**Background**

Servers often ship with some of their 2.5-inch hot-plug drive bays empty. An open bay lets cooling air bypass the drives and lets radio noise out. We need a drive bay blank: a dummy carrier that fills one bay and holds no drive. A technician swaps it from the front aisle while the server runs.

**Goals**

- 1,000,000 a year, at no more than US$0.60 each, assembled.
- One hand, no tools: at most 25 N to push home and 10 N to release.
- At most 10% of the bay's section left open to air.
- Electrical contact with the metal on all four sides of the mouth, with contacts no more than 6 mm apart along the top and bottom.
- Latched, it holds against a 30 N pull. The release survives 70 N in its working direction and 50 N the other way.
- At most 15 g.

**Constraints**

Positions are from the bay's front plane and mid-height; left and right are seen from the front.

- The bay is 76.5 mm wide. Its mouth is 16.9 mm high, 16.0 mm at worst.
- From 25 mm back, ledges 3 mm wide on both side walls leave a guide 11 mm high, from 4.8 mm below mid-height to 6.2 mm above.
- The right wall has a catch opening 4.5 mm long and 5.5 mm high, centred on mid-height and starting 4.9 mm back. There is 4 mm of free room beyond the wall's inner face.
- The left wall has a key notch 1 mm deep, open to the front, running 15 mm back, from 5 mm above mid-height upward.
- Nothing may stand more than 1 mm ahead of the front plane or reach more than 70 mm behind it.
- Air is at 10 to 45 °C. The latch must still return by itself after five years.
- Plastics are to be UL 94 V-0.

**Design reasoning**

The blank has three jobs at the mouth of the bay: stop air, close the mouth electrically, and latch. Behind the mouth it only has to run straight. I measure x back from the front plane, y from the centreline with the catch opening at −y, and z from mid-height.

My first thought is one folded steel piece. Two rails, a face and top and bottom flanges come to about 4,000 mm². In 0.5 mm sheet that is 4,000 × 0.5 × 0.0079 = 16 g, over the 15 g limit before there is a latch. So the body is plastic, with metal where current has to flow.

The frame is a front box with two side rails. It is 76 mm over the rails, which leaves 0.5 mm in the bay. The rear rails run from z = −4.5 to 6, with 0.3 and 0.2 mm of play between the ledges. They sit off centre, which resists a blank put in upside down; it could not latch either, as its barb would face the wall without the catch opening. A small nub on the left rail, 0.64 mm proud, runs in the key notch. The rails are 15 mm tall up to x = 24.8, and that step lands on the ledges and stops the blank going in. At 59.7 mm overall, 35 mm of rail lies in the guides. Going on to 70 mm would only add plastic. A crossbar ties the rear ends, because each rail otherwise stands free for almost 49 mm behind the box.

**Closing a gap that varies**

The front is 15 mm high, so the gap above and below is 0.95 mm nominally and 0.5 mm at worst. Conductive foam could fill it, but the plastic box needs a metal panel anyway, and four glued strips are four more things to place. At US$0.60 I want the contacts to come out of the same stamping as the panel.

The shield is therefore one piece of stainless spring steel 301, 0.1 mm thick. Its panel covers the back of the box. Above and below, a flange runs forward over the box, folds back on itself and rises to a crown. The folds stay level with the frame's front lip, and all the spring height is in the crowns, which stand 18.5 mm over the pair when free. In a 16.9 mm mouth each is pressed down 0.8 mm, and in a 16.0 mm mouth 1.2 mm. I estimate about 0.2 N per finger nominally and 380 MPa in the strip at the tight limit, both still to be tested.

Each row has twelve fingers at 5.2 mm pitch and a narrower one at each end. A band behind the crowns links their tips, so that no single finger can catch on a neighbouring carrier. Its edge dips behind the panel, which gives a lead-in.

At the sides, a finger arches out through a window in each rail and stands 0.7 mm proud. If the blank lies hard against one wall, the other gap is 0.5 mm and that finger is still pressed 0.2 mm. Its foot rests behind the rail's inner face, so the rail sets the crown's height.

**A latch that a pull cannot open**

A moulded spring arm would save two pieces. Ahead of the shield there is about 10 mm of depth for it. Moved 3.4 mm at 1 mm thick, it sees 1.5 × 1 × 3.4 / 10² = 5% strain, several times what the resin bears repeatedly. A longer arm would take the side finger's place. So the latch is a separate slider with a steel coil spring, which also avoids asking plastic to act as the spring for five years.

The slider moves across the bay. Its barb has a square front face, so a pull has no component along the slide. The barb stands 2.9 mm out of the rail. The 3.4 mm stroke brings it 0.5 mm inside. The rear ramp is at 39° to the push. At 30° the barb would be 0.3 + 2.65 / tan 30° = 4.9 mm long at the cage wall, too long for the 4.5 mm opening; at 39° it is 3.6 mm.

The technician pinches the slider's tab towards a fixed grip block, with the other finger in a recess at the block's far end. The two faces are 43.5 mm apart. Both recesses are sunk into the box, so nothing stands ahead of the rails' front ends. The same pinch then draws the blank out. A cover plate on the slider closes the gap between tab and block.

The spring is 0.4 mm wire, 3.2 mm outside, 19 mm free and 16 mm fitted. With 13 to 15 working coils, Gd⁴/8D³n gives 0.68 to 0.79 N/mm: 2.0 to 2.4 N at rest and 4.4 to 5.0 N pressed. Pressed, it is 12.6 mm long, well above its solid length of about 6 mm.

The slider runs on two ribs in the frame's channel. A hook on a 1.5 mm arm snaps into a slot in the back wall and is the outer stop. The wall there overlaps the hook by about 1 mm, so assembly strains the arm by 1.5 × 1.5 × 0.98 / 14² = 1.1%. The hook's face is raked 10° to draw it in under load.

Acetal would slide dry on the frame's PC-ABS and spring back from that strain, but it is only HB. PC-ABS on PC-ABS would reach V-0, but it would rub like on like for the life of the server. So the slider is of unfilled V-0 PBT, which is unlike the frame and, I expect, tough enough for one snap at 1.1%.

**A million a year**

The frame is injection moulded in thin-wall V-0 PC-ABS. The tool opens along the height, with a slide from each side and one from the front for the finger recess. Draft is 0.5°. The latch-side slide cores the channel and the inside of the grip block in one pull. Two grooves 1.5 mm deep thin each 3 mm rear rail to 1.5 mm behind them. The slider needs only a two-plate tool, parted at mid-height, with its gate scar sunk 0.3 mm below the sliding back.

The shield comes from a progressive die, with the two tight folds made last on a multi-slide. A 0.6 mm tie crosses each slot between fold and crown, so that no slot runs through two bends. The spring is coiled to size, and there are no screws.

Assembly goes in this order:

1. The shield enters between the rails with its side fingers held in, then moves forward over the box until they spring out in the windows.
2. Two 2 mm posts pass through it and are heat-staked. One hole is round and one long, to take up the pitch.
3. The spring slides along the channel onto a long peg, which holds it straight. Its free end reaches the edge of the grip block, where it can be seen.
4. The slider goes in from the front with its end wall outside the rail, then inward until the hook snaps.

**Against the brief**

- **Cost:** not costed. The one-piece shield, the snap-in slider, staking and the absence of screws and glue serve it. The two V-0 resins may cost more than ordinary ones.
- **Push home, 25 N:** to be tested. I estimate 8 to 18 N for the latch at friction of 0.2 to 0.3, plus a few newtons for the shield. PBT rubs harder than acetal, and above 0.3 the force climbs fast. Pressing the tab avoids most of it.
- **Release, 10 N:** the spring takes at most 5.0 N; friction is to be tested. One hand does it, without tools.
- **Air:** met by calculation. Slots and row ends leave 31 mm of 0.95 mm gap above and below, and the sides 8.5 mm²: about 68 of 1,293 mm², or 5%.
- **Contact:** met, at 5.2 mm pitch along top and bottom and with fingers on both sides. The corners are the weak spot: from the last finger round to the side finger is about 9.5 mm on the latch side.
- **30 N pull:** to be tested. It lands on a strip of back wall 1.3 mm thick between channel and window. Taken alone, 3 mm wide and 11 mm between its ends, the strip sees (30 × 11 / 12) / (3 × 1.3² / 6) = 33 MPa, against about 55 at yield. That is an average: the sunk gate leaves the slider only 1.2 mm of bearing, at the strip's outer edge, and the barb's overhang adds to the 30 N. The peak there has to be worked out before release, and the strip thickened into the channel, with the slider's back thinned to match, if it comes near yield. Moving the gate recess would help little, as the overhang tips the slider onto that outer edge anyway.
- **70 N on the release:** to be tested. Tab and block meet on about 18 mm², or 4 MPa.
- **50 N outward:** to be tested. The hook arm sees about 5 MPa of tension and 30 of bending.
- **Mass:** met, 13 g.
- **Bay fit:** met by calculation. Pulled against its latch, the blank comes forward by the play, 0.2 mm at the catch and 0.3 mm in the channel, so its latch side stands about 0.5 mm ahead of the front plane. With 0.5 mm of side play in the bay, the far side can swing out about 0.6 mm further, which alone would be just over the 1 mm limit. So the left rail's front end is set back by 0.3 mm, which leaves 0.5 + 0.6 − 0.3 = 0.8 mm. The depth is 59.7 mm.
- **Return after five years, at 10 to 45 °C:** to be tested.
- **V-0:** met by the choice of resins. The box's top and bottom walls are 1 mm, the front lip tapers to about 0.9 mm and the slider's cover plate to 1 mm, thinner than the 1.5 mm at which such resins are usually rated. Thickening the box's walls would take height from the slider or the shield. So the PBT and the thin-wall PC-ABS are both grades listed V-0 at 0.8 mm. The slider's friction and snap are still to be tested in this pair.

One more risk sits in assembly. Squeezed between the rails, the side fingers see an estimated 660 to 850 MPa, against a yield near 965. Reliefs beside their roots and short feet keep it there, and the gripper must not press them further.

design.py (build123d, millimetres) builds the pieces and their assembly, and ends with product, the parts list, where each made piece names the folder of its shop programs. Its other words: bodies: what moves as one, the first standing still; joins: how the copies of a body hold; joints: a tree, each at 0 in the pose drawn; flexible: thin and springy; stops: copies that meet at the end of a range; springs: their two ends; order: each copy with the way it comes from, and how far; show: about six seconds of the product at work; stands: false if it is held, hung or bolted down; mounted: what a wall, door or bench holds; set: formed after fitting; part_of: the larger machine; yearly: how many are made in a year; spec: the ratings, loads, sizes and flows of such a product; tools: tool points with their payload.

FILE: design.py
"""2.5-inch drive bay blank. x runs from the noses to the rear, y across the bay (latch at -y), z from the middle of the front."""
from math import copysign, radians, tan

from build123d import *


RESIN, SLIDER_RESIN = "PC-ABS V0, thin-wall", "PBT V0, unfilled"  # both listed V-0 at 0.8; an unlike pair, to slide dry
SPRING_STEEL = "stainless spring steel 301"
DRAFT, EDGE, WALL = 0.5, 0.25, 1.6

# Rails: they run in the guides of the server maker's own drive cage, which follow no public standard
OUTER, INNER, DEPTH, FRONT_LENGTH = 38, 35, 59.7, 24.8
HALF, RAIL_TOP, RAIL_BOTTOM, RAIL_LEAD = 7.5, 6, -4.5, 0.5  # heights
LIP_X = (3.1, 4.1)
NEAR_NOSE = [(LIP_X[0], -34.8), (0, -36.5), (0, -OUTER)]
FAR_NOSE = [(7, OUTER), (3.5, 37.6), (1, 37.6), (0.3, 37), (0.3, 35.6), (LIP_X[0], 33.8)]  # set back, as a pull swings this side out
BEVEL_W, BEVEL_H = 1, 0.3
BEVELS = [(-1, RAIL_TOP, FRONT_LENGTH), (1, RAIL_TOP, FRONT_LENGTH), (1, HALF, 0), (1, HALF - BEVEL_H, 15.3)]  # side, height, start
NUB, NUB_R, NUB_H = [(10.9, OUTER), (12.8, 38.8), (14.3, OUTER)], 1.5, 2  # keys the blank in a notch of the cage
GROOVE_X, GROOVE_H, GROOVE_PITCH, GROOVE_DEPTH, GROOVE_R = (25.3, 58.5), 3.2, 4.8, 1.5, 0.4
WINDOW_X = (10.8, 23.3)
WINDOWS = {-1: (12, 1.5, 2), 1: (10, 0.5, 0.5)}  # height, front and rear corner radius on each side

# Front box
BACK, SEAT = 11, 6.5  # the shield's folds lie on the seat, level with the lip
GRIP_X, GRIP_Y, GRIP_EDGE = 0.3, (-15.5, 21.5), 0.5
ROOM_BACK, ROOM_HALF, RECESS_Y = 9.5, 5.5, (GRIP_Y[1], 35.8)  # finger recess
CHANNEL_FRONT, CHANNEL_END = 1.7, GRIP_Y[1] - WALL  # inside of the grip block
RIB_X, RIB_TIP = (6.3, 7.4), 3.9  # the slider's guides
LEDGE_X, LEDGE_Y = 8.5, -15.2  # the back wall steps forward to the slider's hook
CATCH_X, CATCH_Y, CATCH_RAKE = 8, (-5.4, 0.8), 10  # slot for the hook, raked to draw it in
TROUGH_X, REBATE_X, REBATE_Z = 9.8, 7.7, 5.1  # coring under the shield, which keeps the walls even
POST_Y, POST_D, POST_LEAD, HEAD_D = (-19.5, 22.5), 2, 0.3, 3.6  # shape of the staked heads

# Rear crossbar
BAR_X, BAR_TOP, BAR_R = (58, 59.4), 3.7, 0.5
WEB_X, WEB_T, GUSSET, GUSSET_R = 52.9, 1.4, 5.5, 6
MARK_X, MARK_Y, MARK_D, MARK_DEPTH = 55.2, (-31.3, 1.3, 31.3), 4.4, 0.35

# Latch slider; its barb enters the opening in the wall of the maker's cage
STROKE = 3.4
TAB_X, TAB_Y, TAB_W, TAB_LIP, TAB_HALF = (0.4, 2.9), GRIP_Y[0] - STROKE, 3.1, 1.2, 7.4
BARB_X, BARB_TIP, BARB_LAND, BARB_RAMP, BARB_HALF = 5.1, -40.9, 0.3, 39, 2.4
COVER_X, COVER_END, COVER_HALF = (2.2, 3.3), -12.5, 5
END_Y, END_HALF, WAIST_X, WAIST_HALF, WAIST_GUSSET = -37.9, 5.15, 7.1, 3.45, 1.2
NOTCH_X, SLIDER_BACK, WING_Y, WING_LEAD = (5.9, 7.7), 9.2, -25.2, 0.35
RIB_END = WING_Y + STROKE + 0.2  # the wings land here under a hard pinch, and spare the stem
ARM_X, ARM_HALF, ARM_ROOT, THROAT_R = (6.5, CATCH_X), 3.3, 0.4, 0.2
HOOK, HOOK_L, HOOK_LAND = 1.2, 2.2, 0.5
GATE_Y, GATE_RECESS = (-36.7, -33.7), 0.3  # sinks the gate's scar under the sliding face

# Latch spring and its two pointed pegs
SPRING_X, SPRING_Y = 3.8, (COVER_END, 3.5)
SPRING_D, WIRE, COILS, FREE_LENGTH = 3.2, 0.4, 15, 19
PEG_D, PEG_POINT, PEG_TIPS, SHOULDER_T = 2, 1.5, (-9.5, -5.3), 1.2

# EMI shield. A profile lists (straight, turn, inside radius) along the strip, from the middle of the panel outward
STRIP, BEND_R, BEND_CLEAR = 0.1, 0.4, 0.3
PANEL_HALF = 34.8
HOLE_D, HOLE_L = POST_D + 0.2, POST_D + 0.8  # a round hole locates it, a long one takes up the posts' pitch
ROW = [(SEAT - BEND_R, 90, BEND_R), (5.5, -165, BEND_R), (6.6, -50, 1), (1.7, -17, BEND_R), (2, 0, 0)]
ROW_Y, FINGERS, PITCH, FINGER_W = 1, 12, 5.2, 3.3  # crowns give 0.8 between neighbours 16.9 apart
END_FINGER_W, END_GAP = 2.8, 0.6  # one narrower finger at each end of a row
SPINE, STUB, TIP, SLOT_R = 3.1, 1.7, 0.5, 0.25
TIE = 0.6  # bridges each slot between fold and crown, so that no slot runs through two bends
# A side finger arches out through its window; its foot lies behind the rail, which so sets the height of the crown
SIDE = [(33.8, -56, 1), (6.5, -54, 2), (1.9, -60, 0.8), (1.6, 80, 0.8), (2.1, 0, 0)]  # crowns 0.7 proud
SIDE_FREE = 4  # preload: the root is bent so many degrees less than it sits
SIDE_HALF, SIDE_GAP, SIDE_ROOT = 4.5, 2.5, 2
FOOT_R = 1.9  # the foot is short and the arch long, so that it springs in without a set
RELIEF_W, RELIEF_L = 0.4, 5  # lets the side fingers spring in between the rails

SIDES = (-1, 1)
RAKE, LEAN = tan(radians(CATCH_RAKE)), tan(radians(DRAFT))
ROW_HALF = ((FINGERS - 1) * PITCH + FINGER_W) / 2 + END_GAP + END_FINGER_W
SLOTS = [(ROW_Y + (i - (FINGERS - 2) / 2) * PITCH, PITCH - FINGER_W) for i in range(FINGERS - 1)]
SLOTS += [(ROW_Y + side * (ROW_HALF - END_FINGER_W - END_GAP / 2), END_GAP) for side in SIDES]


def span(u, v):
    """The corners of the rectangle from u[0] to u[1] and from v[0] to v[1]."""
    (u0, u1), (v0, v1) = sorted(u), sorted(v)
    return [(u0, v0), (u1, v0), (u1, v1), (u0, v1)]


def drafted(corners, *lengths, plane=Plane.XY):
    """An outline drawn out along a mould's pull by each of the lengths, with draft."""
    with BuildPart() as prism:
        for length in lengths:
            with BuildPart() as side:
                with BuildSketch(plane):
                    Polygon(*corners, align=None)
                extrude(amount=abs(length), dir=plane.z_dir * length)
                walls = side.faces().sort_by(Axis(plane.origin, plane.z_dir))[1:-1]
                draft(walls, Plane(plane.origin, z_dir=plane.z_dir * length), DRAFT)
    return prism.part


def block(corners, half):
    """A plan outline, drafted both ways from the parting plane."""
    return drafted(corners, half, -half)


def rims(part):
    """The edges round the top and the bottom."""
    levels = part.edges().group_by(Axis.Z)
    return levels[0] + levels[-1]


def peg(root, tip):
    """A pointed peg on the spring's axis, between two values of y."""
    shank = tip - copysign(PEG_POINT, tip - root)
    with BuildPart() as pin:
        with BuildSketch(Pos(SPRING_X, 0)):
            Polygon((0, root), (PEG_D / 2 + abs(shank - root) * LEAN, root), (PEG_D / 2, shank), (EDGE, tip), (0, tip), align=None)
        revolve(axis=Axis((SPRING_X, 0, 0), (0, 1, 0)))
    return pin.part


def channel():
    """The slider's way, from the latch side to the end of the grip block."""
    mouth, end = (Plane.XZ.offset(-y) for y in (-OUTER, CHANNEL_END))
    upper = [(CHANNEL_FRONT, ROOM_HALF), (RIB_X[0], ROOM_HALF), (RIB_X[0], RIB_TIP), (LEDGE_X, RIB_TIP)]
    height = (-ROOM_HALF, ROOM_HALF)
    with BuildPart() as room:
        add(drafted([(x, -z) for x, z in upper] + upper[::-1], -OUTER - CHANNEL_END, plane=mouth))
        # Room for the slider's back, grooves behind the ribs, and the opening of the nose
        add(drafted(span((RIB_X[1], ROOM_BACK), (-RIB_TIP, RIB_TIP)), -OUTER - LEDGE_Y, plane=mouth))
        add(drafted(span((RIB_X[1], ROOM_BACK), height), -OUTER - RIB_END, plane=mouth))
        add(drafted(span((-1, LIP_X[1]), height), INNER - OUTER - 1, plane=mouth))
        # Web that seats the spring, and the long peg that holds it straight until the slider is in
        add(drafted(span((0, BACK), (-WALL / 2, WALL / 2)), CHANNEL_END - SPRING_Y[1], plane=end), mode=Mode.SUBTRACT)
        add(peg(CHANNEL_END, PEG_TIPS[1]), mode=Mode.SUBTRACT)
    return room.part


def finger_recess():
    return drafted(span(RECESS_Y, (-ROOM_HALF, ROOM_HALF)), ROOM_BACK, plane=Plane.YZ)


def rail_pockets(side):
    """The window and the two grooves of one rail."""
    height, front_r, rear_r = WINDOWS[side]
    face = Plane.XZ.offset(-side * OUTER)
    with BuildPart() as pockets:
        with BuildSketch(face) as window:
            Polygon(*span(WINDOW_X, (-height / 2, height / 2)), align=None)
            fillet(window.vertices().group_by(Axis.X)[0], front_r)
            fillet(window.vertices().group_by(Axis.X)[-1], rear_r)
        extrude(amount=OUTER - PANEL_HALF, dir=(0, -side, 0), taper=DRAFT)
        with BuildSketch(face):
            with Locations((sum(GROOVE_X) / 2, (RAIL_TOP + RAIL_BOTTOM) / 2)), GridLocations(0, GROOVE_PITCH, 1, 2):
                RectangleRounded(GROOVE_X[1] - GROOVE_X[0], GROOVE_H, GROOVE_R)
        extrude(amount=GROOVE_DEPTH, dir=(0, -side, 0), taper=DRAFT)
    return pockets.part


def make_frame(staked=True):
    between = (-INNER - 1, INNER + 1)
    with BuildPart() as frame:
        # Noses, tall parts of the rails, and the lip between them
        add(block([*NEAR_NOSE, (FRONT_LENGTH, -OUTER), (FRONT_LENGTH, -INNER), (LIP_X[1], -INNER),
                   (LIP_X[1], INNER), (FRONT_LENGTH, INNER), (FRONT_LENGTH, OUTER), *FAR_NOSE], HALF))
        chamfer(rims(frame), EDGE)
        # Grip block, and the box that carries the shield
        with BuildPart() as grip:
            end = [(GRIP_X, GRIP_Y[0] + GRIP_EDGE), (GRIP_X + GRIP_EDGE, GRIP_Y[0]), (LIP_X[1], GRIP_Y[0])]
            add(block(end + [(x, sum(GRIP_Y) - y) for x, y in end[::-1]], HALF))
            chamfer(rims(grip), GRIP_EDGE)
        with BuildPart() as box:
            add(block(span((LIP_X[1] - EDGE, BACK), between), SEAT))
            chamfer(rims(box).group_by(Axis.X)[-1], BEND_R)
        # Rear parts of the rails, with lead-ins
        for side in SIDES:
            with BuildPart() as rail:
                add(drafted(span((FRONT_LENGTH - 1, DEPTH), (side * INNER, side * OUTER)), RAIL_TOP, RAIL_BOTTOM))
                chamfer(rims(rail).group_by(Axis.X)[-1], RAIL_LEAD)
                chamfer(rims(rail).filter_by(Axis.X), EDGE)
        # Nub at the top of the far rail, and the bevels
        with BuildSketch(Plane.XY.offset(HALF)) as nub:
            Polygon(*NUB, (NUB[1][0], OUTER - BEVEL_W), align=None)
            fillet(nub.vertices().sort_by(Axis.Y)[-1], NUB_R)
        extrude(amount=NUB_H, dir=(0, 0, -1))
        for side, top, start in BEVELS:
            inner, outer = side * (OUTER - BEVEL_W), side * (OUTER + BEVEL_W)
            with BuildSketch(Plane.YZ.offset(start)):
                Polygon((inner, top), (inner, HALF + 1), (outer, HALF + 1), (outer, top - 2 * BEVEL_H), align=None)
            extrude(amount=DEPTH, mode=Mode.SUBTRACT)
        # Crossbar: wall, web with gussets, and three round tool marks
        with BuildPart() as bar:
            add(drafted(span(BAR_X, between), BAR_TOP, -WEB_T / 2))
            chamfer(bar.edges().group_by(Axis.Z)[-1].filter_by(Axis.Y), EDGE)
            with BuildSketch() as web:
                corner = [(sum(BAR_X) / 2, INNER + 1), (WEB_X - GUSSET - 1, INNER + 1), (WEB_X, INNER - GUSSET)]
                Polygon(*corner, *[(x, -y) for x, y in corner[::-1]], align=None)
                fillet(web.vertices().group_by(Axis.X)[1], GUSSET_R)
            extrude(amount=WEB_T / 2, both=True)
            fillet(bar.edges().filter_by(Axis.Y).sort_by_distance((BAR_X[0], 0, WEB_T / 2))[0], BAR_R)
            with Locations([(MARK_X, y, WEB_T / 2) for y in MARK_Y]):
                Cone(MARK_D / 2 - MARK_DEPTH, MARK_D / 2 + MARK_DEPTH, 2 * MARK_DEPTH, mode=Mode.SUBTRACT)
        add([channel(), finger_recess(), rail_pockets(-1), rail_pockets(1)], mode=Mode.SUBTRACT)
        # From above and below: the slot that the slider's hook runs in, the trough behind the ledge, and the rebates over the ribs
        rear = BACK + 1
        slot = [(CATCH_X, CATCH_Y[0]), (rear, CATCH_Y[0] - (rear - CATCH_X) * RAKE), (rear, CATCH_Y[1]), (CATCH_X, CATCH_Y[1])]
        trough, rebate = span((TROUGH_X, rear), (LEDGE_Y + WALL, CHANNEL_END)), span((REBATE_X, rear), (RIB_END + WALL, CHANNEL_END))
        for corners, floor in ((slot, 0), (trough, 0), (rebate, REBATE_Z)):
            for way in (1, -1):
                add(drafted(corners, way * (floor - HALF), plane=Plane.XY.offset(way * HALF)), mode=Mode.SUBTRACT)
        # Posts for the shield; as moulded they hold the volume of their heads, and have a lead-in
        with Locations([Plane.YZ.offset(BACK) * Pos(y, 0) for y in POST_Y]):
            Cylinder(POST_D / 2, 2 * STRIP)
            with Locations((0, 0, STRIP)):
                standing = (Align.CENTER, Align.CENTER, Align.MIN)
                if staked:
                    Sphere(HEAD_D / 2, arc_size1=0, align=standing)
                else:
                    Cylinder(POST_D / 2, HEAD_D ** 3 / (3 * POST_D ** 2) + 2 * POST_LEAD ** 2 / POST_D, align=standing)
        if not staked:
            chamfer(frame.edges(Select.LAST).group_by(Axis.X)[-1], POST_LEAD)
    return frame.part


def make_latch_slider():
    stem_y, inside_y = TAB_Y - WALL, END_Y + WALL
    with BuildPart() as slider:
        # Finger tab with its lip
        lip_x, lip_y = TAB_X[0] + TAB_LIP, TAB_Y - TAB_W
        add(block([(TAB_X[0], TAB_Y), (TAB_X[0], lip_y + TAB_LIP / 2), (TAB_X[0] + TAB_LIP / 2, lip_y), (lip_x, lip_y),
                   (lip_x, stem_y), (TAB_X[1], stem_y), (TAB_X[1], TAB_Y)], TAB_HALF))
        chamfer(rims(slider), EDGE)
        # Stem and cover plate, ahead of the ribs
        add(block([(COVER_X[0], stem_y), (NOTCH_X[0], stem_y), (NOTCH_X[0], TAB_Y), (COVER_X[1], TAB_Y),
                   (COVER_X[1], COVER_END), (COVER_X[0], COVER_END)], COVER_HALF))
        # Waist between the ribs, with a gusset at each end, and pointed wings behind the ribs; all taper with the channel's draft
        add(block([(COVER_X[1], TAB_Y), (COVER_X[1], stem_y), (WAIST_X - WAIST_GUSSET, stem_y), (WAIST_X, stem_y - WAIST_GUSSET),
                   (WAIST_X, inside_y + WAIST_GUSSET), (WAIST_X - WAIST_GUSSET, inside_y), (COVER_X[1], inside_y), (COVER_X[1], END_Y),
                   (SLIDER_BACK, END_Y), (SLIDER_BACK - (TAB_Y - END_Y) * LEAN, TAB_Y)], WAIST_HALF))
        lead_y = WING_Y - WING_LEAD
        front, rear = NOTCH_X[1] + (lead_y - END_Y) * LEAN, SLIDER_BACK - (lead_y - END_Y) * LEAN
        add(block([(NOTCH_X[1], END_Y), (SLIDER_BACK, END_Y), (rear, lead_y), (rear - WING_LEAD, WING_Y),
                   (front + WING_LEAD, WING_Y), (front, lead_y)], END_HALF))
        for z in (HALF, -HALF):
            add(drafted(span((SLIDER_BACK - GATE_RECESS, BACK), GATE_Y), -z, plane=Plane.XY.offset(z)), mode=Mode.SUBTRACT)
        # End wall, and the barb: square to the front, ramped to the rear
        add(block([(0, END_Y + EDGE), (EDGE, END_Y), (NOTCH_X[0], END_Y), (NOTCH_X[0], inside_y),
                   (EDGE, inside_y), (0, inside_y - EDGE)], END_HALF))
        heel = BARB_X + BARB_LAND + (END_Y - BARB_TIP) / tan(radians(BARB_RAMP))
        add(block([(BARB_X, BARB_TIP), (BARB_X + BARB_LAND, BARB_TIP), (heel, END_Y), (heel, END_Y + EDGE),
                   (BARB_X, END_Y + EDGE)], BARB_HALF))
        # Hook arm, rounded in the hook's throat
        (front, rear), catch = ARM_X, CATCH_Y[0] + HALF * LEAN
        with BuildPart() as arm:
            add(block([(front - ARM_ROOT, TAB_Y - EDGE), (rear, TAB_Y - EDGE), (rear, catch), (rear + HOOK, catch - HOOK * RAKE),
                       (rear + HOOK, catch + HOOK_LAND), (rear, catch + HOOK_L), (front + ARM_ROOT, catch + HOOK_L),
                       (front, catch + HOOK_LAND), (front, TAB_Y + ARM_ROOT)], ARM_HALF))
            fillet([arm.edges().sort_by_distance((rear, catch, way * ARM_HALF / 2))[0] for way in (1, -1)], THROAT_R)
        # Shoulder and peg for the spring
        with BuildSketch():
            Polygon(*span((COVER_X[1] - EDGE, SPRING_X + SPRING_D / 2), (TAB_Y - EDGE, SPRING_Y[0])), align=None)
        extrude(amount=SHOULDER_T / 2, both=True)
        add(peg(SPRING_Y[0], PEG_TIPS[0]))
    return slider.part


def make_latch_spring():
    with BuildPart() as spring:
        with BuildSketch():
            Circle(SPRING_D / 2)
            Circle(SPRING_D / 2 - WIRE, mode=Mode.SUBTRACT)
        extrude(amount=SPRING_Y[1] - SPRING_Y[0])
    return spring.part


def strip_line(profile):
    """The middle line of the strip along a profile: straights and bends in turn."""
    edges, point, heading = [], Vector(BACK + STRIP / 2, 0), Vector(0, 1)
    with BuildLine():
        for straight, turn, radius in profile:
            edges.append(Line(point, point + heading * straight).edge())
            if turn:
                edges.append(JernArc(edges[-1] @ 1, heading, radius + STRIP / 2, turn).edge())
            point, heading = edges[-1] @ 1, edges[-1] % 1
    return edges


def x_at(straight, run):
    """The x of a point so far along a straight; a negative run counts back from its end."""
    return (straight @ (run / straight.length % 1)).X


def make_emi_shield():
    line = strip_line(ROW)
    flange, ramp, fall, tail = line[2::2]
    with BuildPart() as shield:
        # Upper half: the row of fingers, and a short flange out to each end of the panel
        with BuildSketch(Plane.XZ.offset(-ROW_Y)):
            trace(line, STRIP)
        extrude(amount=ROW_HALF, both=True)
        with BuildSketch(Plane.XZ):
            trace(strip_line([ROW[0], (STUB, 0, 0)]), STRIP)
        extrude(amount=PANEL_HALF, both=True)
        # Slots run from the flange round the fold and over the crown, to the band that links the fingers' ends
        for level, start, end in ((SEAT - 1, 0, x_at(flange, SPINE)), (SEAT + BEND_R, 0, x_at(ramp, -BEND_CLEAR - TIE)),
                                  (HALF, x_at(ramp, -BEND_CLEAR), x_at(fall, -BEND_CLEAR))):
            with BuildSketch(Plane.XY.offset(level)):
                for y, width in SLOTS:
                    with Locations(((start + end) / 2, y)):
                        RectangleRounded(end - start, width, SLOT_R)
            extrude(amount=HALF, mode=Mode.SUBTRACT)
        # Notches in the band's edge
        end, slope = tail @ 1, tail % 1
        with BuildSketch(Plane((end.X, 0, end.Y), x_dir=(slope.X, 0, slope.Y), z_dir=(-slope.Y, 0, slope.X))):
            for y, width in SLOTS:
                with Locations((0, y)):
                    RectangleRounded(2 * TIP, width, SLOT_R)
        extrude(amount=BEND_R, both=True, mode=Mode.SUBTRACT)
        mirror(about=Plane.XY)
        # The panel's ends give way to the side fingers, which have a relief along each edge
        with BuildSketch(Plane.YZ.offset(BACK)):
            with GridLocations(2 * PANEL_HALF, 2 * SIDE_HALF + RELIEF_W, 2, 2):
                SlotOverall(2 * RELIEF_L, RELIEF_W)
            with GridLocations(2 * PANEL_HALF, 0, 2, 1):
                Rectangle(2 * (PANEL_HALF - SIDE[0][0]), 2 * SIDE_HALF + RELIEF_W)
            # Holes for the posts
            with Locations((POST_Y[0], 0)):
                SlotOverall(HOLE_L, HOLE_D)
            with Locations((POST_Y[1], 0)):
                Circle(HOLE_D / 2)
        extrude(amount=STRIP, mode=Mode.SUBTRACT)
        # Side fingers with round feet; a slot over its crown makes two of the near one
        arch = strip_line(SIDE)[1:]
        with BuildPart() as fingers:
            with BuildSketch():
                trace(arch, STRIP)
            extrude(amount=SIDE_HALF, both=True)
            fillet(fingers.edges().group_by(Axis.X)[-1].filter_by(Axis.Y), FOOT_R)
            mirror(about=Plane.XZ)
            start, end = x_at(arch[1], SIDE_ROOT), x_at(arch[3], -BEND_CLEAR)
            with BuildSketch(Plane.XZ), Locations(((start + end) / 2, 0)):
                RectangleRounded(end - start, SIDE_GAP, SLOT_R)
            extrude(amount=2 * OUTER, mode=Mode.SUBTRACT)
    return shield.part


LIFT = Wire(strip_line(ROW)).bounding_box().max.Y + STRIP / 2  # the crowns of the lower fingers are its lowest line

if __name__ == "__main__":
    assembly = Compound(children=[
        Pos(0, 0, LIFT) * make_frame(),  # Frame-1
        Pos(0, 0, LIFT) * make_latch_slider(),  # Latch slider-1
        Location((SPRING_X, SPRING_Y[0], LIFT), (-90, 0, 0)) * make_latch_spring(),  # Latch spring-1
        Pos(0, 0, LIFT) * make_emi_shield(),  # EMI shield-1
    ])

product = {
    "name": "2.5-inch drive bay blank",
    "yearly": 1000000,
    "part_of": "server drive cage",
    "stands": False,
    "mounted": ["Frame-1"],  # it slides in the cage, which bears on both rails from the noses to the rear
    "pieces": {
        "Frame": {"folder": "frame", "material": RESIN, "finish": "black plastic", "set": True},
        "Latch slider": {"folder": "latch_slider", "material": SLIDER_RESIN, "finish": "black plastic"},
        "Latch spring": {"folder": "latch_spring", "material": SPRING_STEEL, "finish": "stainless steel"},
        "EMI shield": {"folder": "emi_shield", "material": SPRING_STEEL, "finish": "stainless steel", "flexible": True},
    },
    "bodies": {"frame": ["Frame-1", "EMI shield-1"], "slider": ["Latch slider-1"]},
    # The snap only keeps the slider from leaving its channel; it stays free to slide
    "joins": [["Frame-1", "EMI shield-1", "stake"], ["Latch slider-1", "Frame-1", "snap"]],
    "joints": [{"name": "latch", "type": "slide", "on": "frame", "moves": "slider",
                "at": [RIB_X[1], WING_Y, LIFT], "axis": [0, 1, 0], "range": [0, STROKE]}],
    # Out, the hook meets the end of its slot; in, the tab meets the grip block
    "stops": [{"joint": "latch", "at": at, "between": ["Latch slider-1", "Frame-1"]} for at in (0, STROKE)],
    "springs": [{"copy": "Latch spring-1", "from": ["slider", [SPRING_X, SPRING_Y[0], LIFT]],
                 "to": ["frame", [SPRING_X, SPRING_Y[1], LIFT]]}],
    "order": [
        {"put": ["Frame-1"]},
        # A gripper holds the side fingers in by their feet, and they spring out in the windows;
        # the posts are then staked with a cranked tip, against an anvil in the empty channel
        {"put": ["EMI shield-1"], "path": [[20, 0, 0], [0, 0, 20]]},
        {"put": ["Latch spring-1"], "from": [0, -1, 0], "travel": 45},
        # The slider comes from the front with its wings outside the rail, and then slides in along the ribs
        {"put": ["Latch slider-1"], "path": [[0, -OUTER - WING_Y - EDGE, 0], [-BACK - 1, 0, 0]]},
    ],
    "show": [{"move": {"latch": STROKE}, "seconds": 1.5}, {"move": {"latch": 0}, "seconds": 1.5}] * 2,
    "spec": {
        "size": [DEPTH, None, None], "grams": 13, "watts": 0,
        # The pinch is between the grip block and the slider's tab
        "swap": {"pull": [-1, 0, 0], "grip": "Frame-1", "release": "latch", "tools": False},
        "work": [{"drive": "latch", "by": "finger", "out": "latch", "travel": STROKE}],
        # A pull on the latched blank, a finger that pushes the slider out against its hook, and a hard pinch
        "loads": [{"on": "Latch slider-1", "newtons": 30, "way": [1, 0, 0], "at": [BARB_X, (BARB_TIP - OUTER) / 2, LIFT]},
                  {"on": "Latch slider-1", "newtons": 50, "way": [0, -1, 0], "at": [LIP_X[1], END_Y + WALL, LIFT]},
                  {"joint": "latch", "newtons": 70}],
    },
}
